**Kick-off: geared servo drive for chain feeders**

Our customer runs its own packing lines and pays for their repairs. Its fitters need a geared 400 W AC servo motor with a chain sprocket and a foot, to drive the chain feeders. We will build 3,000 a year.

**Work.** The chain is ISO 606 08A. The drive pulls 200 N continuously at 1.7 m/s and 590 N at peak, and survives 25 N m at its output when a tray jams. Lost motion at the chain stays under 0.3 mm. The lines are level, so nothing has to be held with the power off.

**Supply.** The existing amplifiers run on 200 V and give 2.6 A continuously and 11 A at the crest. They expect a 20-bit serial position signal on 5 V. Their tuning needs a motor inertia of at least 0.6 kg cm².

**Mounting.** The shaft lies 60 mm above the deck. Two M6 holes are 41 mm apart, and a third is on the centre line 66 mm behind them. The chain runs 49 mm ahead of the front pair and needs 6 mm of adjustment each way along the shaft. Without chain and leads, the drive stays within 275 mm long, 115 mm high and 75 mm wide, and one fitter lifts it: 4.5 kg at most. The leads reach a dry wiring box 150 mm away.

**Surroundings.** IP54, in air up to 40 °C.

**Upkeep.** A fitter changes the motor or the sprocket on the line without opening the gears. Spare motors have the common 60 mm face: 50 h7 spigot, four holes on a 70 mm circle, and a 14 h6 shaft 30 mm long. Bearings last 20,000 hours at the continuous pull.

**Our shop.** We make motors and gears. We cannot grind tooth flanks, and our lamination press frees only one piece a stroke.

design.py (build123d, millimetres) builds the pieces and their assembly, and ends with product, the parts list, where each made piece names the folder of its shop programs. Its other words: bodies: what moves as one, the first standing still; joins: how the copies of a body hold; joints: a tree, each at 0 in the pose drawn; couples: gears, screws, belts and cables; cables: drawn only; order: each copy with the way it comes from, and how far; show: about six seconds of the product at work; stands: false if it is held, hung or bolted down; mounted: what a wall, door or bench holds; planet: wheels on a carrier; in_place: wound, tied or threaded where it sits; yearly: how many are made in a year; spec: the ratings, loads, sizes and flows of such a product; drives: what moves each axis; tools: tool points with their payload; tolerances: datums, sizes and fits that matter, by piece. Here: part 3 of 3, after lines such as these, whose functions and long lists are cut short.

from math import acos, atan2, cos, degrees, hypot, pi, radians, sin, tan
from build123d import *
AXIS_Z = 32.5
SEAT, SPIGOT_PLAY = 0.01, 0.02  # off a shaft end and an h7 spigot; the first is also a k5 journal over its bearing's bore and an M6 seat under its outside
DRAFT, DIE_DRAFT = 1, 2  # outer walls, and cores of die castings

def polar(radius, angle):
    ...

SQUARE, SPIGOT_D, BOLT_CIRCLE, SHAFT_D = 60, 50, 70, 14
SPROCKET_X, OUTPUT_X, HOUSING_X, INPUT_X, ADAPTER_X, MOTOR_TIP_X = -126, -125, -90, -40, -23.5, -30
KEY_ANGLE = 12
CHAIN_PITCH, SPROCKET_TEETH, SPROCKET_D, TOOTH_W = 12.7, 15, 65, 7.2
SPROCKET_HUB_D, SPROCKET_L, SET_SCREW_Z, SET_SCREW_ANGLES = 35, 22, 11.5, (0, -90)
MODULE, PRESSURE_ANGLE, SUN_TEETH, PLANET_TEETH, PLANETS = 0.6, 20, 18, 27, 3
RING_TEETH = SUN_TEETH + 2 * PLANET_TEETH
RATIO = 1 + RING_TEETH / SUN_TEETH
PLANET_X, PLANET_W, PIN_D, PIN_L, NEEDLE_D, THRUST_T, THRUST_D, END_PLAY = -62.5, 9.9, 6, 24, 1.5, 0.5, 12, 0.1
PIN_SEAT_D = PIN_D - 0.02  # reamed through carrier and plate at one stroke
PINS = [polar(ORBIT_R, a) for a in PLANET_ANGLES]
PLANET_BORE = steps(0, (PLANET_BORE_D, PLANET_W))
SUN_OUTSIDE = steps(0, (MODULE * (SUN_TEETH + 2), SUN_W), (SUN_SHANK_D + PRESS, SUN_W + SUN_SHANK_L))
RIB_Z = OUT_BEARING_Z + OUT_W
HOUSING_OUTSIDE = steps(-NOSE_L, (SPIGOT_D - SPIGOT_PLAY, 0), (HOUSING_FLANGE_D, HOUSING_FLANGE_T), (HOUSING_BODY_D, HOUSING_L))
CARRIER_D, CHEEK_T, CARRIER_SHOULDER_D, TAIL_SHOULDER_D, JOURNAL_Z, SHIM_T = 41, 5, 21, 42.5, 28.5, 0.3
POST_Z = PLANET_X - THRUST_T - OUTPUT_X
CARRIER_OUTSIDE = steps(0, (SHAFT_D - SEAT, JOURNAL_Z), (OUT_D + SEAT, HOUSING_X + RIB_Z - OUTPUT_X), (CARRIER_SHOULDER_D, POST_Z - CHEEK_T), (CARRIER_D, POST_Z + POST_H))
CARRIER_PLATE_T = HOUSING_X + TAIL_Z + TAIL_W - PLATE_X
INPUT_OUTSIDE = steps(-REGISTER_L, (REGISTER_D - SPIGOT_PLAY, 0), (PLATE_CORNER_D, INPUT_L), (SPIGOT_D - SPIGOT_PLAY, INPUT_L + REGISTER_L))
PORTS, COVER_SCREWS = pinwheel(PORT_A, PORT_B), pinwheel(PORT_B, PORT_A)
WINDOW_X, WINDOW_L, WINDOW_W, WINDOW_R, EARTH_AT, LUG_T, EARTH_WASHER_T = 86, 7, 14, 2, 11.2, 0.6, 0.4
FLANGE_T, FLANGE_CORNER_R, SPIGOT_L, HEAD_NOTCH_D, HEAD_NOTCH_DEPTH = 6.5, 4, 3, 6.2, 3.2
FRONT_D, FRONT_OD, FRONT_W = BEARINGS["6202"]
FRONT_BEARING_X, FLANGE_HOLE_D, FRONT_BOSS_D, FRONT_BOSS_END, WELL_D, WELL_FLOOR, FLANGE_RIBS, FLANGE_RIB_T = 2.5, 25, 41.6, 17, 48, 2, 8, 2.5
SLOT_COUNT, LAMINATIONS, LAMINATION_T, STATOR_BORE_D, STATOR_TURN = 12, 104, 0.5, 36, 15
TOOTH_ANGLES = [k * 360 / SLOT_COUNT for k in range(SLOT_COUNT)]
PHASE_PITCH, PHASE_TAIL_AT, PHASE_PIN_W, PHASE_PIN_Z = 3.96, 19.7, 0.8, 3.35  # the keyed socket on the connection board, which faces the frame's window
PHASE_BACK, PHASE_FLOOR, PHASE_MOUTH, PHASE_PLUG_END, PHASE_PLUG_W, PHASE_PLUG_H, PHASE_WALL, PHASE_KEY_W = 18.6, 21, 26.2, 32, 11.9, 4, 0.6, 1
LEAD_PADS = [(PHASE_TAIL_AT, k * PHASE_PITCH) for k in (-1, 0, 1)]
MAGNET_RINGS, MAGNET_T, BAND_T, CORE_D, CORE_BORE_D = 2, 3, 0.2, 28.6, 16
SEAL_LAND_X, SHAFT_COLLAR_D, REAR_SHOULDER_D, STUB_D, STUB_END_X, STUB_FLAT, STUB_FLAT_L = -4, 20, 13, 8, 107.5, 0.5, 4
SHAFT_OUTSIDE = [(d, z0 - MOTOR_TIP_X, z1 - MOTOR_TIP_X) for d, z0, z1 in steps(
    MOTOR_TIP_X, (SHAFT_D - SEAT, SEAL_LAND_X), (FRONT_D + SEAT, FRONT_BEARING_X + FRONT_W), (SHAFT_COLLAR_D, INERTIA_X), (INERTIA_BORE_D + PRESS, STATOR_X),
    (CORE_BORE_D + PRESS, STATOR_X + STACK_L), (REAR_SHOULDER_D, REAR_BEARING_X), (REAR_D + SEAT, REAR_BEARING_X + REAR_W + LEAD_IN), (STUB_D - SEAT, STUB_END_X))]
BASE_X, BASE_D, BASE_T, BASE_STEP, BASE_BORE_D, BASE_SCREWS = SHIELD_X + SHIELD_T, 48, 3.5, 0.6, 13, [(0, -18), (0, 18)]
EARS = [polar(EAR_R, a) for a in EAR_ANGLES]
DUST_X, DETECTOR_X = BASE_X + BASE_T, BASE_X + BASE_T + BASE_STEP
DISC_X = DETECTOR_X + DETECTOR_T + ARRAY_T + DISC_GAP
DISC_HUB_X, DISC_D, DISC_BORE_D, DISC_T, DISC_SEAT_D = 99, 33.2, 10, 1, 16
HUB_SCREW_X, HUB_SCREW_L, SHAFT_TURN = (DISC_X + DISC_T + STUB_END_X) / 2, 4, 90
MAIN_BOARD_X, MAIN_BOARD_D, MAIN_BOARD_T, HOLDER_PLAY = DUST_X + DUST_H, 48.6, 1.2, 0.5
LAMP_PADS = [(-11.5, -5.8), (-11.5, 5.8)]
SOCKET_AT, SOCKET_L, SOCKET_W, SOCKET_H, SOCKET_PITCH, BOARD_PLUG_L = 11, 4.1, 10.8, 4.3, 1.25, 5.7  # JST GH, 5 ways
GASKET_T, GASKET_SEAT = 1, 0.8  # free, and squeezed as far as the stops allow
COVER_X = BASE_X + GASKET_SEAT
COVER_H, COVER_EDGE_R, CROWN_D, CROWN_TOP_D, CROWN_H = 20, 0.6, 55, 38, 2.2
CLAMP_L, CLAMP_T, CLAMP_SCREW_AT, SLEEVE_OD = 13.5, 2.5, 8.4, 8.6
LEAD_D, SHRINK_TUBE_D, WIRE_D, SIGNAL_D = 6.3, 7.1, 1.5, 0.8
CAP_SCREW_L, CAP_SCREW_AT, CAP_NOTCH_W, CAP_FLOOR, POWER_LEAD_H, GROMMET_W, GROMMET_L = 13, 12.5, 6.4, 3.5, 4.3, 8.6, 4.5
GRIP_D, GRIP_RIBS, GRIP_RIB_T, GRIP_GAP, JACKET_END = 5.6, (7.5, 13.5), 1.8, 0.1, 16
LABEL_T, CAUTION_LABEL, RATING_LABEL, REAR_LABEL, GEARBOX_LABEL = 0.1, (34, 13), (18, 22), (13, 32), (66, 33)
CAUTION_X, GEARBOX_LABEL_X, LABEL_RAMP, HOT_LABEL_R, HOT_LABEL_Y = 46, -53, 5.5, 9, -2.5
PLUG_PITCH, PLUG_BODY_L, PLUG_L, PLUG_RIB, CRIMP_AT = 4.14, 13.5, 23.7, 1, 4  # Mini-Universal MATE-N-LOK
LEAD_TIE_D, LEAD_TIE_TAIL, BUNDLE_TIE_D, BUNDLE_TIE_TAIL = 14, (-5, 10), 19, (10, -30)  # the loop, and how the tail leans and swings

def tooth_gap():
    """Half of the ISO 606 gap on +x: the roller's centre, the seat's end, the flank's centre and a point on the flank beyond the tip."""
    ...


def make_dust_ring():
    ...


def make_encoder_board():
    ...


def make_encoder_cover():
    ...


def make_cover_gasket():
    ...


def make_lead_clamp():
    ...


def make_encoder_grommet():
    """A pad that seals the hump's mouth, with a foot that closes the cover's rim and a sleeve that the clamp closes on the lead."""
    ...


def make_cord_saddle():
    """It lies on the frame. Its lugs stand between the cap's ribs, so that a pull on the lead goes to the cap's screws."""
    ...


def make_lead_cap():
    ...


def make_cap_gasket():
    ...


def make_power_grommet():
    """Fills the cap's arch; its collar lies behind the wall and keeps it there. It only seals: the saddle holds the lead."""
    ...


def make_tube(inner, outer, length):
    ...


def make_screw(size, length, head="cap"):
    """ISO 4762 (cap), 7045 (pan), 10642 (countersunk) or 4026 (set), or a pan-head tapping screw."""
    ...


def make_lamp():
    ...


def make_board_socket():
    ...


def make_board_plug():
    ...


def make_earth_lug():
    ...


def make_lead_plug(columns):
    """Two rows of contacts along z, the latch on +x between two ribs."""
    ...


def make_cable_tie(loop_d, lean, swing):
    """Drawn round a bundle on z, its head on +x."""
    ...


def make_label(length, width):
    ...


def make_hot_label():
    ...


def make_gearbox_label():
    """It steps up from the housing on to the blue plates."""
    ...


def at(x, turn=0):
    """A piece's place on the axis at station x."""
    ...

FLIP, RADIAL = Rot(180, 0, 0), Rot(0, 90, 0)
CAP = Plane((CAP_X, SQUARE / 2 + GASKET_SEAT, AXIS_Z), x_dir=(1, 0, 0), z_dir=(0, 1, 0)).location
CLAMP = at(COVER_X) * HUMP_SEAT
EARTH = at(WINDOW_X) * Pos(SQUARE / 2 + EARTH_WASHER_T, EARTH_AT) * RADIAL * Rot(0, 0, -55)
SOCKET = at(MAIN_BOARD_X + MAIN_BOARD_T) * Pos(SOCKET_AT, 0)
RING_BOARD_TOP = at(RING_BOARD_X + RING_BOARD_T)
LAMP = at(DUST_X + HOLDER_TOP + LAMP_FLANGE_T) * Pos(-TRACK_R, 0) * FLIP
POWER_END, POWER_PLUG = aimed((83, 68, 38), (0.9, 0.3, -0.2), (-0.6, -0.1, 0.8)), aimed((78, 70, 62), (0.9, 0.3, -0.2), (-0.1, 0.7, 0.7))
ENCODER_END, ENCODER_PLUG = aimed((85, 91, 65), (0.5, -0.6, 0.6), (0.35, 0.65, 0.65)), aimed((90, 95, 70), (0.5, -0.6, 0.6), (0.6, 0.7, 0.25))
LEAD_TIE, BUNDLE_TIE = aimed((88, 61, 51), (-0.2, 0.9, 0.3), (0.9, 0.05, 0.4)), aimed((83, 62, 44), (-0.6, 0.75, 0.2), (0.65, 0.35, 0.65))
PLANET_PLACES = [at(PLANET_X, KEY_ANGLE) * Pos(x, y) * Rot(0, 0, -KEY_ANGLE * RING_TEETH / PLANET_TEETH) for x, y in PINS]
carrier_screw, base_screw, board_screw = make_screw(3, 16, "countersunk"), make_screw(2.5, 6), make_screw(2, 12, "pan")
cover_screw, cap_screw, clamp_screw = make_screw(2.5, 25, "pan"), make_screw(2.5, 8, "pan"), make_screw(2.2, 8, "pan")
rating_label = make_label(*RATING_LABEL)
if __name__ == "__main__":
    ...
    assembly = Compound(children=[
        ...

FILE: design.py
        at(DISC_X) * make_tube(DISC_BORE_D, DISC_D, DISC_T),  # Code disc-1
        at(HUB_SCREW_X, SHAFT_TURN) * Pos(STUB_D / 2 - STUB_FLAT + HUB_SCREW_L, 0) * RADIAL * make_screw(2.5, HUB_SCREW_L, "set"),  # Hub screw-1
        at(DUST_X) * make_dust_ring(),  # Dust ring-1
        LAMP * make_lamp(),  # Lamp-1
        at(MAIN_BOARD_X) * make_encoder_board(),  # Encoder board-1
        *[at(MAIN_BOARD_X + MAIN_BOARD_T) * Pos(x, y) * board_screw for x, y in EARS],  # Board screw
        SOCKET * make_board_socket(),  # Board socket-1
        SOCKET * make_board_plug(),  # Board plug-1
        at(BASE_X) * make_cover_gasket(),  # Cover gasket-1
        at(COVER_X) * make_encoder_cover(),  # Encoder cover-1
        *[at(COVER_X + COVER_H) * Pos(x, y) * cover_screw for x, y in COVER_SCREWS],  # Cover screw
        CLAMP * make_encoder_grommet(),  # Encoder grommet-1
        CLAMP * Pos(0, 0, GASKET_SEAT) * make_lead_clamp(),  # Lead clamp-1
        *[CLAMP * Pos(0, side * CLAMP_SCREW_AT, GASKET_SEAT + CLAMP_T) * clamp_screw for side in (-1, 1)],  # Lead clamp screw
        EARTH * Pos(0, 0, -EARTH_WASHER_T) * make_tube(3.2, 6, EARTH_WASHER_T),  # Earth washer-1
        EARTH * make_earth_lug(),  # Earth lug-1
        EARTH * Pos(0, 0, LUG_T) * make_screw(3, 5, "pan"),  # Earth screw-1
        CAP * Pos(0, 0, -GASKET_SEAT) * make_cap_gasket(),  # Cap gasket-1
        CAP * make_cord_saddle(),  # Cord saddle-1
        CAP * make_power_grommet(),  # Power grommet-1
        CAP * make_lead_cap(),  # Lead cap-1
        *[CAP * Pos(CAP_SCREW_L, side * CAP_SCREW_AT, CAP_FLOOR) * cap_screw for side in (-1, 1)],  # Cap screw
        POWER_PLUG * make_lead_plug(2),  # Power plug-1
        ENCODER_PLUG * make_lead_plug(3),  # Encoder plug-1
        LEAD_TIE * make_cable_tie(LEAD_TIE_D, *LEAD_TIE_TAIL),  # Lead tie-1
        BUNDLE_TIE * make_cable_tie(BUNDLE_TIE_D, *BUNDLE_TIE_TAIL),  # Bundle tie-1
        Pos(CAUTION_X, 0, AXIS_Z + SQUARE / 2) * make_label(*CAUTION_LABEL),  # Caution label-1
        Pos(CAUTION_X, HOT_LABEL_Y, AXIS_Z - SQUARE / 2) * FLIP * make_hot_label(),  # Hot label-1
        *[Pos(COVER_X, 0, AXIS_Z) * Rot(side, 0, 0) * Pos(0, 0, SQUARE / 2) * Rot(0, DRAFT, 0) * Pos(RATING_LABEL[0] / 2 + 1, 0) * rating_label for side in (0, 180)],  # Rating label
        at(COVER_X + COVER_H + CROWN_H) * make_label(*REAR_LABEL),  # Encoder label-1
        Pos(GEARBOX_LABEL_X, -SQUARE / 2, AXIS_Z) * Rot(90, 0, 0) * make_gearbox_label(),  # Gearbox label-1
    ])


# The product

def copies(name, count, first=1):
    return [f"{name}-{k}" for k in range(first, first + count)]


def made(name, material, finish, **more):
    return {name: {"folder": name.lower().replace(" ", "_"), "material": material, "finish": finish, **more}}


def bought(name, sold_as, finish=None, material=None, grams=None, **more):
    return {name: {"bought": sold_as, **{k: v for k, v in (("finish", finish), ("material", material), ("grams", grams)) if v}, **more}}


def bearing(name, number):
    return bought(f"{name} bearing inner", f"BEARING {number}") | bought(f"{name} bearing outer", f"BEARING {number}")


def band(size, d, z0, z1, x=0, y=0):
    """The limits of a round face, about its diameter as drawn."""
    return {"at": [x, y, (z0 + z1) / 2], "d": d, "size": size}


def put(names, way, travel):
    return {"put": [names] if isinstance(names, str) else names, "from": list(way), "travel": travel}


def outward(angle):
    return (0, *polar(1, angle))


def spot(place, x=0, y=0, z=0):
    return (place * Pos(x, y, z)).position


def way(place, x=0, y=0, z=1):
    return spot(place, x, y, z) - spot(place)


def cable(d, finish, points, first, last):
    """A cable through points on the frame; it leaves and arrives along first and last."""
    points = [Vector(p) for p in points]
    chords = [(b - a) / (b - a).length ** 2 for a, b in zip(points, points[1:])]
    ways = [Vector(first), *[a + b for a, b in zip(chords, chords[1:])], Vector(last)]
    return {"d": d, "finish": finish, "through": [["frame", list(p), list(w.normalized())] for p, w in zip(points, ways)]}


def sleeved(lead):
    """A lead, and the heat-shrink tube over the end of its jacket."""
    return [lead, {**lead, "d": SHRINK_TUBE_D, "through": lead["through"][-2:]}]


def ribbon(route, offset):
    """Points for one of several cores that lie side by side along a route of (radius, angle, station)."""
    points = [spot(at(x), *polar(radius, angle)) for radius, angle, x in route]
    ways = [b - a for a, b in zip([points[0], *points], [*points[1:], points[-1]])]
    return [p + w.cross(Vector(REAR)).normalized() * offset for p, w in zip(points, ways)]


def off_axis(*points):
    return [(x, y, AXIS_Z + z) for x, y, z in points]


REAR, FRONT, UP = (1, 0, 0), (-1, 0, 0), (0, 0, 1)
STARS, YOKES = copies("Star lamination", LAMINATIONS), copies("Yoke lamination", LAMINATIONS)
BOBBINS, BOBBIN_ENDS, COILS, MAGNETS = copies("Bobbin", SLOT_COUNT), copies("Bobbin end", SLOT_COUNT), copies("Coil", SLOT_COUNT), copies("Magnet", MAGNET_RINGS)
PLANET_NUMBERS = range(1, PLANETS + 1)
SPIGOT_H7, SHAFT_H6 = [SPIGOT_PLAY - 0.025, SPIGOT_PLAY], [SEAT - 0.011, SEAT]  # ISO 286, about a spigot's and a shaft end's size as drawn
BLUE, RESIN, BLACK, CREAM = "#1793c4 anodised aluminium", "PBT-GF30 V0", "#222222 plastic", "#e2d8b8 rubber"
CLAMP_WAY, POWER_WAY, ENCODER_WAY = way(CLAMP), way(POWER_PLUG), way(ENCODER_PLUG)
# Each core's colour and its place in the plug, in half pitches. The cavities count from +y, first along the latch's row:
# U, V, W and earth go to 1, 2, 3 and 4; 5 V, 0 V, PS, /PS and the shield to 4, 5, 2, 3 and 6
POWER_CORES = [("red", 1, 1), ("white", 1, -1), ("black", -1, 1), ("green", -1, -1)]
SIGNAL_CORES = [("white", -1, 2), ("black", -1, 0), ("#9cc4e4", 1, 0), ("#5a3f80", 1, -2), ("green", -1, -2)]
POWER_ROUTE = off_axis((51, 45, 6), (59, 57, 24), (79, 63, 43), (98, 66, 64), (124, 75, 67), (131, 84, 39), (106, 77, 22))
ENCODER_ROUTE = off_axis((90, 55, 14), (87, 56, 40), (99, 59, 65), (131, 57, 73), (138, 52, 32), (99, 55, 24), (88, 72, 49))
CAP_MOUTH = CAP * Pos(JACKET_END, 0, POWER_LEAD_H)
EARTH_LOOP = [(19.5, 3.2, 2.6), (21, 7.5, 2.2), (25, 10.5, 2), (29, 7, 1.6), (29.8, 0, 1.4)]  # in the cap: the earth core has 20 mm of slack, and is the last to go taut
# The encoder's cores lie in a 100 mm loop behind its board, so that the cover can be laid aside while the plug is fitted: radius, angle, station
SERVICE_LOOP = [(27, -3, 111.5), (21, -15, 115), (15, -60, 114.6), (9, -125, 114.6), (7, 150, 114.6), (14, 80, 114.4), (23, 45, 113), (23, 18, 111.6)]

product = {
    "name": "Geared 400 W AC servo drive with sprocket and foot bracket",
    "yearly": 3000,
    "pieces": {
        **made("Bracket", "ductile iron", "#2c4a78 paint"),
        **made("Sprocket", "steel C45", "blackened steel"),
        **made("Gear housing", "steel C45", "nickel steel"),
        **made("Ring gear", "alloy steel 42CrMo4", "steel"),
        **made("Carrier", "alloy steel 42CrMo4", "steel"),
        **made("Carrier plate", "alloy steel 42CrMo4", "steel"),
        **made("Planet", "case-hardening steel 16MnCr5", "steel"),
        **made("Sun", "case-hardening steel 16MnCr5", "steel"),
        **made("Input hub", "alloy steel 42CrMo4", "steel"),
        **made("Clamp collar", "steel C45", "blackened steel"),
        **made("Input cover", "aluminium 6061-T6", BLUE),
        **made("Adapter plate", "aluminium 6061-T6", BLUE),
        **made("Access plug", "rubber NBR", "black rubber"),
        **made("Motor frame", "aluminium 6063-T6", "anodised aluminium"),
        **made("Front flange", "aluminium A380", "#9a968c aluminium"),
        **made("Rear shield", "aluminium A380", "#9a968c aluminium"),
        **made("Star lamination", "electrical steel M400-50A", "steel"),
        **made("Yoke lamination", "electrical steel M400-50A", "steel"),
        **made("Bobbin", "PPS-GF40", "#e8e2d0 plastic"),
        **made("Bobbin end", "PPS-GF40", "#e8e2d0 plastic"),
        **made("Connection board", "FR4", "green"),
        **made("Motor shaft", "steel C45", "steel"),
        **made("Rotor core", "steel C45", "steel"),
        **made("Inertia ring", "steel C45", "steel"),
        **made("Encoder housing", "aluminium 6061-T6", "#303030 anodised aluminium"),
        **made("Encoder hub", "aluminium 6061-T6", "aluminium"),
        **made("Dust ring", RESIN, BLACK),
        **made("Encoder board", "FR4", "green"),
        **made("Detector board", "FR4", "green"),
        **made("Encoder cover", RESIN, BLACK),
        **made("Cover gasket", "rubber NBR", CREAM),
        **made("Lead clamp", RESIN, BLACK),
        **made("Encoder grommet", "rubber NBR", "black rubber"),
        **made("Lead cap", RESIN, BLACK),
        **made("Cord saddle", RESIN, BLACK),
        **made("Cap gasket", "rubber NBR", CREAM),
        **made("Power grommet", "rubber NBR", "black rubber"),
        **bearing("Output", 6203), **bearing("Input", 6004), **bearing("Front", 6202), **bearing("Rear", 6000),
        **bought("Carrier bearing inner", "thin-section ball bearing 61808-2RZ C3 40x52x7", "steel", "bearing steel 100Cr6", 12),
        **bought("Carrier bearing outer", "thin-section ball bearing 61808-2RZ C3 40x52x7", "steel", "bearing steel 100Cr6", 22),
        **bought("Needle cage", "needle roller bearing cage K 6x9x10", "steel", "bearing steel 100Cr6", 1.5),
        **bought("Thrust washer", "hardened thrust washer DIN 988 6x12x0.5", "steel", "spring steel", 0.3),
        **bought("Planet pin", "hardened and ground bearing pin 6 h5 x 24, 60 HRC", "steel", "bearing steel 100Cr6", 5.3),
        **bought("Shim", "shim ring DIN 988 17x24x0.3", "steel", "spring steel", 0.5),
        **bought("Key", "parallel key DIN 6885 A 5x5x25, width ground to 5 h7", "steel", "steel C45", 4.7),
        **bought("Output seal", "radial shaft seal DIN 3760 17x40x7 NBR", "black rubber", "rubber NBR", 11),
        **bought("Motor seal", "radial shaft seal TC 15x28x4 NBR", "black rubber", "rubber NBR", 3),
        **bought("Output circlip", "circlip DIN 471 17x1", "blackened steel", "spring steel", 0.9, flexible=True),
        **bought("Hub circlip", "circlip DIN 471 20x1.2", "blackened steel", "spring steel", 1.4, flexible=True),
        **bought("Shaft circlip", "circlip DIN 471 15x1", "blackened steel", "spring steel", 0.8, flexible=True),
        **bought("Input circlip", "circlip DIN 472 42x1.75", "blackened steel", "spring steel", 5.5, flexible=True),
        **bought("Housing circlip", "circlip DIN 472 40x1.75", "blackened steel", "spring steel", 4.7, flexible=True),
        **bought("Flange circlip", "circlip DIN 472 35x1.5", "blackened steel", "spring steel", 3.5, flexible=True),
        **bought("Wave washer", "bearing preload wave spring washer 20x25.6x0.3, free height 2.2", "steel", "spring steel", 0.5, flexible=True),  # drawn at its fitted height
        **bought("Carrier wave washer", "bearing preload wave spring washer 47x51.6x0.5, 4 waves, free height 2.5", "steel", "spring steel", 1.4, flexible=True),  # drawn at its fitted height
        **bought("Collar pin", "spring pin ISO 8752 2x8", "blackened steel", "spring steel", 0.1),  # drawn closed, as it sits in its hole
        **bought("Spring washer", "spring lock washer DIN 127 B M4", "zinc steel", "spring steel", 0.2),
        **bought("Key set screw", "ISO4026 M5x8", "blackened steel"),
        **bought("Shaft set screw", "ISO4026 M5x10", "blackened steel"),
        **bought("Gearbox bolt", "ISO4762 M5x16", "blackened steel"),
        **bought("Carrier screw", "ISO10642 M3x16", "blackened steel"),
        **bought("Collar screw", "ISO4762 M4x16", "blackened steel"),  # class 12.9; 4.5 N m on it holds 18 N m on the shaft
        **bought("Plate screw", "ISO4762 M4x20", "blackened steel"),
        **bought("Motor screw", "ISO4762 M4x16", "stainless steel"),
        **bought("Frame screw", "ISO4762 M3x12", "blackened steel"),
        **bought("Encoder housing screw", "ISO4762 M2.5x6"),
        **bought("Hub screw", "ISO4026 M2.5x4"),
        **bought("Detector dowel", "ISO2338 2x5"),
        **bought("Board screw", "ISO7045 M2x12"),
        **bought("Cover screw", "ISO7045 M2.5x25", "blackened steel"),
        **bought("Cap screw", "ISO7045 M2.5x8", "blackened steel"),
        **bought("Lead clamp screw", "TAPPING 2.2x8", "blackened steel"),
        **bought("Earth screw", "ISO7045 M3x5"),
        **bought("Earth washer", "serrated lock washer DIN 6798 A 3.2", "zinc steel", "spring steel", 0.05),
        **bought("Earth lug", "ring terminal M3 for 0.5 mm2 earth wire", "tin", "copper", 0.2),
        **bought("Coil", "stator winding of enamelled copper wire 0.55 mm, self-bonding, 0.62 overall at most, 40 turns, class F", "copper", "copper", 11),
        **bought("Slot liner", "creased aramid paper slot insulation 0.2 x 22 x 55, class F", "#e6dcb4 plastic", "aramid paper", 0.2, flexible=True),
        **bought("Stator potting", "thermoset epoxy potting resin, class F", "#d8d2bc plastic", "epoxy resin", 14),
        **bought("Coil pin", "tinned terminal pin 0.8x6", "tin", "brass C260", 0.03),
        **bought("Magnet", "radially oriented rotor ring magnet NdFeB N42SH 34.6x28.72x26", "nickel", "NdFeB", 57.5),
        **bought("Magnet band", "glass-fibre rotor banding tape 0.2 mm", "#d9c98f plastic", "glass fibre", 2.2),
        **bought("Code disc", "chrome-on-glass nonius encoder disc 33.2x10x1, 1024, 1023 and 992 lines", "clear", "glass", 2),  # chrome toward the array; centred on its tracks before the glue is cured
        **bought("Opto array", "phased-array nonius encoder sensor with amplifiers and lamp control, optoQFN32 5x5 (iC-PN3324 type)", "clear", "glass", 0.06),
        **bought("Lamp", "collimated 850 nm encoder LED with lens, TO-46, 20 mA", "clear", "glass", 0.3),
        **bought("Board header", "surface-mount pin header 1x8, 1.27 mm", "black plastic", "PA6-GF30", 0.1),
        **bought("Header socket", "through-hole socket strip 1x8, 1.27 mm", "black plastic", "PA6-GF30", 0.1),
        **bought("Board socket", "keyed socket JST SM05B-GHS-TB", "white plastic", "PA6-GF30", 0.2),
        **bought("Board plug", "keyed plug JST GHR-05V-S", "white plastic", "PA6-GF30", 0.1),
        **bought("Phase socket", "keyed right-angle 3-way socket, 3.96 mm, 250 V 7 A", "white plastic", "PA6-GF30 V0", 0.6),
        **bought("Phase plug", "keyed latching 3-way plug with crimp contacts, 3.96 mm, 250 V 7 A", "white plastic", "PA6-GF30 V0", 0.8),
        **bought("Power plug", "4-way plug TE 172167-1 with pins, 600 V 9 A", "#d9c99a plastic", "PA6", 2.5),
        **bought("Encoder plug", "6-way plug TE 172168-1 with pins", "#d9c99a plastic", "PA6", 3.5),
        **bought("Lead tie", "nylon cable tie 2.5x100", "#dcdcdc plastic", "PA6", 0.3, flexible=True),
        **bought("Bundle tie", "nylon cable tie 2.5x100", "#dcdcdc plastic", "PA6", 0.3, flexible=True),
        **bought("Caution label", "self-adhesive film label 34x13", "#d8d6d0 plastic", "PET", 0.05),
        **bought("Hot label", "self-adhesive film label, triangle 14", "#e8e6dc plastic", "PET", 0.02),
        **bought("Rating label", "self-adhesive film label 18x22", "#e8e6dc plastic", "PET", 0.05),
        **bought("Encoder label", "self-adhesive film label 13x32", "#e8e6dc plastic", "PET", 0.05),
        **bought("Gearbox label", "self-adhesive film label 66x33", "#a8a8a4 plastic", "PET", 0.3),
    },
    "tolerances": {
        "Motor shaft": {"features": [band(SHAFT_H6, *SHAFT_OUTSIDE[0]), band("js6", *SHAFT_OUTSIDE[3]), band("js6", *SHAFT_OUTSIDE[4])]},
        "Front flange": {"features": [band(SPIGOT_H7, SPIGOT_D - SPIGOT_PLAY, -SPIGOT_L, 0)]},
        "Input cover": {"features": [band(SPIGOT_H7, *INPUT_OUTSIDE[0]), band(SPIGOT_H7, *INPUT_OUTSIDE[2])]},
        "Gear housing": {"features": [band(SPIGOT_H7, *HOUSING_OUTSIDE[0])]},
        "Sun": {"features": [band("js6", *SUN_OUTSIDE[1])]},
        "Planet": {"features": [band("JS6", *PLANET_BORE[0])]},
        "Carrier": {"features": [band(SHAFT_H6, *CARRIER_OUTSIDE[0]), *[band("H6", PIN_SEAT_D, POST_Z - CHEEK_T, POST_Z, x, y) for x, y in PINS]]},
        "Carrier plate": {"features": [band("H6", PIN_SEAT_D, 0, CARRIER_PLATE_T, x, y) for x, y in PINS]},
        # The plate is screwed on its carrier while the pin holes are reamed through both; the two are marked, and stay a pair
        "together": [["Carrier", "Carrier plate"]],
    },
    "bodies": {
        "frame": ["Bracket-1"],
        "output": ["Carrier-1", "Carrier plate-1", "Sprocket-1", "Key-1", "Key set screw-1", "Shaft set screw-1", "Output circlip-1", "Shim-1", "Output bearing inner-1", "Carrier bearing inner-1",
                   *copies("Carrier screw", PLANETS), *copies("Planet pin", PLANETS), *copies("Thrust washer", 2 * PLANETS)],
        **{f"planet {k}": [f"Planet-{k}", f"Needle cage-{k}"] for k in PLANET_NUMBERS},
        "rotor": ["Motor shaft-1", "Rotor core-1", "Inertia ring-1", *MAGNETS, "Magnet band-1", "Front bearing inner-1", "Rear bearing inner-1", "Shaft circlip-1", "Encoder hub-1", "Code disc-1",
                  "Hub screw-1", "Input hub-1", "Sun-1", "Clamp collar-1", "Collar screw-1", "Collar pin-1", "Input bearing inner-1", "Hub circlip-1"],
    },
    "joins": [
        ["Output bearing inner-1", "Carrier-1", "press"], ["Output bearing outer-1", "Gear housing-1", "press"], ["Ring gear-1", "Gear housing-1", "press"],
        ["Carrier bearing inner-1", "Carrier plate-1", "press"],  # its outer ring slides, and the wave washer preloads both bearings of the carrier
        ["Input bearing inner-1", "Input hub-1", "press"],  # its outer ring and that of the rear bearing slide, so the front bearing alone locates the rotor
        ["Front bearing inner-1", "Motor shaft-1", "press"], ["Front bearing outer-1", "Front flange-1", "press"], ["Rear bearing inner-1", "Motor shaft-1", "press"],
        ["Output seal-1", "Gear housing-1", "press"], ["Motor seal-1", "Front flange-1", "press"], ["Access plug-1", "Adapter plate-1", "press"],
        ["Output circlip-1", "Carrier-1", "snap"], ["Hub circlip-1", "Input hub-1", "snap"], ["Shaft circlip-1", "Motor shaft-1", "snap"],
        ["Input circlip-1", "Input cover-1", "snap"], ["Flange circlip-1", "Front flange-1", "snap"], ["Housing circlip-1", "Gear housing-1", "snap"],
        *[[f"Planet pin-{k}", cheek, "press"] for k in PLANET_NUMBERS for cheek in ("Carrier-1", "Carrier plate-1")],
        ["Key-1", "Carrier-1", "press"], ["Key-1", "Sprocket-1", "press"],  # a puller takes the sprocket off
        ["Sun-1", "Input hub-1", "press"], ["Collar pin-1", "Clamp collar-1", "press"], ["Clamp collar-1", "Input hub-1", "clamp"], ["Input hub-1", "Motor shaft-1", "clamp"],
        ["Rotor core-1", "Motor shaft-1", "press"], ["Inertia ring-1", "Motor shaft-1", "press"],
        *[[name, other, "glue"] for name in MAGNETS for other in ("Rotor core-1", "Magnet band-1")],  # on the core with addition-cure silicone adhesive, held centred and cured at 120 C
        *[[a, b, "glue"] for stack in (STARS, YOKES) for a, b in zip(stack, stack[1:])],  # self-bonding varnish
        *[[name, "Motor frame-1", "press"] for name in YOKES],
        *[[a, b, "tie"] for ends in (BOBBINS, BOBBIN_ENDS) for a, b in zip(COILS, ends)], *[[name, "Stator potting-1", "glue"] for name in [*BOBBINS, STARS[-1], YOKES[-1], "Motor frame-1"]],
        *[[COILS[k // 2], f"Slot liner-{k + 1}", "glue"] for k in range(2 * SLOT_COUNT)],  # the wire's bond coat
        *[[BOBBINS[k // 2], f"Coil pin-{k + 1}", "overmould"] for k in range(2 * SLOT_COUNT)],
        *[[f"Coil pin-{k + 1}", other, "solder"] for k in range(2 * SLOT_COUNT) for other in (COILS[k // 2], "Connection board-1")],
        ["Code disc-1", "Encoder hub-1", "glue"], ["Detector board-1", "Encoder housing-1", "glue"], ["Lamp-1", "Dust ring-1", "glue"],
        *[[name, "Encoder housing-1", "press"] for name in copies("Detector dowel", 2)],
        *[[name, "Detector board-1", "solder"] for name in ("Opto array-1", *copies("Board header", 2))], *[[name, "Encoder board-1", "solder"] for name in ("Board socket-1", *copies("Header socket", 2))],
        ["Phase socket-1", "Connection board-1", "solder"],
        ["Board plug-1", "Board socket-1", "press"], ["Phase plug-1", "Phase socket-1", "press"],  # they slide in and latch
        *[[name, "Motor frame-1", "glue"] for name in ("Caution label-1", "Hot label-1")], *[[name, "Encoder cover-1", "glue"] for name in (*copies("Rating label", 2), "Encoder label-1")],
        ["Gearbox label-1", "Gear housing-1", "glue"],
        # Every machine screw without a lock washer is set with sealing threadlocker, and the metal faces of the housings are closed with liquid gasket
    ],
    "joints": [
        {"name": "output", "type": "hinge", "on": "frame", "moves": "output", "at": [HOUSING_X + RIB_Z, 0, AXIS_Z], "axis": REAR},
        {"name": "rotor", "type": "hinge", "on": "frame", "moves": "rotor", "at": [FRONT_BEARING_X + FRONT_W / 2, 0, AXIS_Z], "axis": REAR},
        *[{"name": f"planet {k}", "type": "hinge", "on": "output", "moves": f"planet {k}", "at": spot(place, z=PLANET_W / 2), "axis": REAR} for k, place in zip(PLANET_NUMBERS, PLANET_PLACES)],
    ],
    "couples": [
        *[{"follows": f"planet {k}", "drive": "output", "ratio": -RING_TEETH / PLANET_TEETH, "between": [f"Planet-{k}", "Ring gear-1"], "planet": True} for k in PLANET_NUMBERS],
        {"follows": "rotor", "drive": "output", "ratio": RATIO, "between": ["Sun-1", "Planet-1"], "planet": True},
    ],
    "drives": [{"joint": "output", "by": [STARS[LAMINATIONS // 2], "Magnet band-1"], "rated": 6.2, "peak": 18, "speed": 3600, "brake": False}],
    "tools": [{"on": "Sprocket-1", "at": [SPROCKET_X + TOOTH_W / 2, tooth_gap()[0].X, AXIS_Z], "payload_kg": 20}],  # the rated chain pull, on the pitch circle

    # Power: the amplifier in its cabinet (200 to 240 V) gives 2.6 A rms, 11 A at the crest, through the 4-way plug (1 U, 2 V, 3 W, 4 earth) and the
    # 0.5 mm2 power lead to the 3-way socket of the connection board, which joins four coils in series to a phase, in star. The earth is screwed to the frame.
    # Encoder: the amplifier gives 5 V, 0.15 A through the 6-way plug (5 V, 0 V, PS, /PS, shield) and the encoder lead to the board's socket. The board makes
    # 3.3 V for its controller, amplifiers and line driver; the 5 V goes on through the headers to the opto array, which feeds and regulates the lamp.
    # A TVS array beside the socket clamps the data pair to ground before it reaches the line driver.
    # There is no brake, fan or switch; the amplifier has the fuses and the overload trip, and the stop button opens its torque-off input and mains contactor.
    "cables": [
        *sleeved(cable(LEAD_D, "black rubber", [*[spot(CAP, x, 0, POWER_LEAD_H) for x in (JACKET_END, GRIP_RIBS[0], 1)], *POWER_ROUTE, spot(POWER_END)], FRONT, way(POWER_END))),
        *[cable(WIRE_D, f"{colour} plastic", [spot(POWER_END, x, y), spot(POWER_PLUG, x * PLUG_PITCH / 2, y * PLUG_PITCH / 2, CRIMP_AT)], way(POWER_END), POWER_WAY) for colour, x, y in POWER_CORES],
        *[cable(WIRE_D, f"{colour} plastic", [spot(CAP_MOUTH, 0, -side * 1.6, 1.3), spot(CAP_MOUTH, 6.5, -side * 3, 1), spot(RING_BOARD_TOP, PHASE_PLUG_END, y, PHASE_PIN_Z)], REAR, outward(180))
          for (colour, _, _), side, (_, y) in zip(POWER_CORES, (-1, 0, 1), LEAD_PADS)],
        cable(WIRE_D, "green plastic", [spot(CAP_MOUTH, 0, 0.8, -1.2), *[spot(CAP, *p) for p in EARTH_LOOP], spot(EARTH, 0, -5.5, 1.4)], REAR, way(EARTH, 0, 1, 0)),
        *sleeved(cable(LEAD_D, "black rubber", [spot(CLAMP, z=-1), spot(CLAMP, z=2), *ENCODER_ROUTE, spot(ENCODER_END)], CLAMP_WAY, way(ENCODER_END))),
        *[cable(SIGNAL_D, f"{colour} plastic", [spot(ENCODER_END, x * 0.8, y * 0.8), spot(ENCODER_PLUG, x * PLUG_PITCH / 2, y * PLUG_PITCH / 2, CRIMP_AT)], way(ENCODER_END), ENCODER_WAY) for colour, x, y in SIGNAL_CORES],
        *[cable(SIGNAL_D, f"{colour} plastic", [spot(CLAMP, 0, k * SIGNAL_D, -1), *ribbon(SERVICE_LOOP, k * SIGNAL_D), spot(SOCKET, BOARD_PLUG_L + 1 - SOCKET_L / 2, k * SOCKET_PITCH, SOCKET_H / 2)], -CLAMP_WAY, outward(180))
          for k, (colour, _, _) in enumerate(SIGNAL_CORES, -2)],
        *[cable(0.6, f"{colour} plastic", [spot(LAMP, 0, -y / abs(y) * 1.5, -2.5), spot(at(MAIN_BOARD_X + MAIN_BOARD_T), x, y)], (0, 0, y), FRONT) for colour, (x, y) in zip(("black", "red"), LAMP_PADS)],
    ],
    "order": [
        # The pins stand in the mould and the bobbin is moulded over them
        *[{"group": f"wound bobbin {k}", "steps": [{"put": copies("Coil pin", 2, 2 * k - 1)}, put(f"Bobbin-{k}", FRONT, 10), put(copies("Slot liner", 2, 2 * k - 1), FRONT, 10), put(f"Bobbin end-{k}", FRONT, 10),
                                                   {"put": [f"Coil-{k}"], "in_place": "wound"}]} for k in range(1, SLOT_COUNT + 1)],
        # The sheets are bonded as they are stacked on a mandrel; a funnel leads the warm yoke over the teeth, down to the plate on which the star stands
        {"group": "yoke", "steps": [{"put": YOKES[:1]}, *[put(name, REAR, 5) for name in YOKES[1:]]]},
        {"group": "stator", "steps": [{"put": STARS[:1]}, *[put(name, REAR, 5) for name in STARS[1:]],
                                      *[put(f"@wound bobbin {k}", outward(STATOR_TURN + a), 15) for k, a in enumerate(TOOTH_ANGLES, 1)],
                                      put("@yoke", FRONT, 65)]},
        {"group": "rotor", "steps": [{"put": ["Motor shaft-1"]}, put("Inertia ring-1", REAR, 95), put("Rotor core-1", REAR, 90),
                                     *[put(name, REAR, 90) for name in MAGNETS], {"put": ["Magnet band-1"], "in_place": "wound"},
                                     put(["Rear bearing inner-1", "Rear bearing outer-1"], REAR, 25)]},
        {"group": "front end", "steps": [{"put": ["Front flange-1"]}, put(["Front bearing inner-1", "Front bearing outer-1"], REAR, 20), put("Flange circlip-1", REAR, 10),
                                         put("@rotor", REAR, 55), put("Shaft circlip-1", FRONT, 40), put("Motor seal-1", FRONT, 40)]},
        {"group": "detector", "steps": [{"put": ["Detector board-1"]}, put(["Opto array-1", *copies("Board header", 2)], REAR, 10)]},
        {"group": "ring board", "steps": [{"put": ["Connection board-1"]}, put("Phase socket-1", REAR, 10)]},
        {"group": "encoder base", "steps": [{"put": ["Encoder housing-1"]}, put(copies("Detector dowel", 2), REAR, 10)]},
        {"group": "lamp holder", "steps": [{"put": ["Dust ring-1"]}, put("Lamp-1", REAR, 10)]},
        {"group": "main board", "steps": [{"put": ["Encoder board-1"]}, put("Board socket-1", REAR, 10), put(copies("Header socket", 2), FRONT, 10)]},
        {"group": "disc", "steps": [{"put": ["Encoder hub-1"]}, put("Code disc-1", FRONT, 10)]},
        {"group": "cover", "steps": [{"put": ["Encoder cover-1"]}, put("Encoder grommet-1", CLAMP_WAY, 12), put("Lead clamp-1", CLAMP_WAY, 6), put(copies("Lead clamp screw", 2), CLAMP_WAY, 10)]},
        {"group": "motor", "steps": [
            {"put": ["Motor frame-1"]}, put("@stator", REAR, 85), {"put": ["Stator potting-1"], "in_place": "poured"}, put("@ring board", REAR, 15),
            put("@front end", FRONT, 110), put(copies("Frame screw", 4), FRONT, 20),
            put("Wave washer-1", REAR, 15), put("Rear shield-1", REAR, 25), put(copies("Frame screw", 4, 5), REAR, 20),
            put("@encoder base", REAR, 15), put(copies("Encoder housing screw", 2), REAR, 15), put("@detector", REAR, 15), put("@disc", REAR, 20), put("Hub screw-1", outward(SHAFT_TURN), 10),
            put("@lamp holder", REAR, 20), put("@main board", REAR, 15), put(copies("Board screw", 3), REAR, 20), put("Cover gasket-1", REAR, 25), put("Board plug-1", outward(0), 4),
            put("@cover", REAR, 25), put(copies("Cover screw", 4), REAR, 30),
            put("Cap gasket-1", outward(0), 10), put("Earth washer-1", outward(0), 10), put("Earth lug-1", outward(0), 10), put("Earth screw-1", outward(0), 10),
            put("Phase plug-1", outward(0), 15), put("Cord saddle-1", outward(0), 10), put("Power grommet-1", outward(0), 15), put("Lead cap-1", outward(0), 15),
            put(copies("Cap screw", 2), outward(0), 20), put(["Caution label-1", "Rating label-1"], UP, 10), put(["Hot label-1", "Rating label-2"], outward(-90), 10), put("Encoder label-1", REAR, 10)]},
        # Phasing: the finished motor is turned on the test stand, and the angle from its back EMF to the disc, with the disc's run-out, is stored in the encoder's controller
        {"group": "carrier", "steps": [
            {"put": ["Carrier-1"]}, put(copies("Planet pin", PLANETS), REAR, 25), put(copies("Thrust washer", PLANETS), REAR, 20), put(copies("Needle cage", PLANETS), REAR, 20), put(copies("Planet", PLANETS), REAR, 20),
            put(copies("Thrust washer", PLANETS, PLANETS + 1), REAR, 10), put("Carrier plate-1", REAR, 10), put(copies("Carrier screw", PLANETS), REAR, 15),
            put(["Carrier bearing inner-1", "Carrier bearing outer-1"], REAR, 15)]},
        {"group": "hub", "steps": [{"put": ["Input hub-1"]}, put("Sun-1", FRONT, 15)]},
        {"group": "collar", "steps": [{"put": ["Clamp collar-1"]}, put("Collar screw-1", outward(0), 25)]},
        {"group": "input", "steps": [{"put": ["Input cover-1"]}, put(["Input bearing inner-1", "Input bearing outer-1"], REAR, 25), put("Input circlip-1", REAR, 10), put("@hub", REAR, 45), put("Hub circlip-1", FRONT, 25)]},
        {"group": "housing", "steps": [{"put": ["Gear housing-1"]}, put("Ring gear-1", REAR, 30)]},
        {"put": ["Bracket-1"]}, put("@housing", REAR, 15), put(copies("Gearbox bolt", 4), REAR, 60),
        put("@carrier", REAR, 90), put(["Output bearing inner-1", "Output bearing outer-1"], FRONT, 55), put("Housing circlip-1", FRONT, 45), put("Shim-1", FRONT, 45), put("Output circlip-1", FRONT, 45), put("Output seal-1", FRONT, 45),
        # The gears are greased before the cover goes on, and the collar is tightened through the plug's hole once the motor is bolted on
        put("Carrier wave washer-1", REAR, 10), put("@input", REAR, 30), put(copies("Plate screw", 4), REAR, 30), put("@collar", REAR, 20), put("Collar pin-1", UP, 12),
        put("Adapter plate-1", REAR, 25), put(copies("Plate screw", 4, 5), REAR, 35),
        put("@motor", REAR, 40), put(copies("Spring washer", 4), REAR, 120), put(copies("Motor screw", 4), REAR, 135), put("Access plug-1", outward(0), 10),
        put("Key-1", outward(KEY_ANGLE), 10), put("Sprocket-1", FRONT, 30),
        put("Key set screw-1", outward(KEY_ANGLE + SET_SCREW_ANGLES[0]), 12), put("Shaft set screw-1", outward(KEY_ANGLE + SET_SCREW_ANGLES[1]), 14), put("Gearbox label-1", outward(180), 5),
        put("Power plug-1", POWER_WAY, 10), put("Encoder plug-1", ENCODER_WAY, 10), {"put": ["Lead tie-1", "Bundle tie-1"], "in_place": "tied"},
    ],
    "show": [{"move": {"output": 120}, "seconds": 1}, {"move": {"output": 240}, "seconds": 1}, {"move": {"output": 360}, "seconds": 1}, {"move": {"output": 0}, "seconds": 3, "steady": True}],
    "stands": False,
    "mounted": ["Bracket-1"],  # by three M6 bolts through its foot; the machine guards the chain
    # The mass is an estimate: motor 1.4 kg, gearbox with its plates 1.35, bracket 0.7, sprocket 0.25. The motor alone is IP65
    "spec": {"grams": 3700, "volts": 200, "watts": 400, "ip": 54,
             "loads": [{"joint": "output", "newton_metres": 25}, {"on": "Sprocket-1", "newtons": 590, "way": UP, "at": [SPROCKET_X + TOOTH_W / 2, tooth_gap()[0].X, AXIS_Z]}]},
}
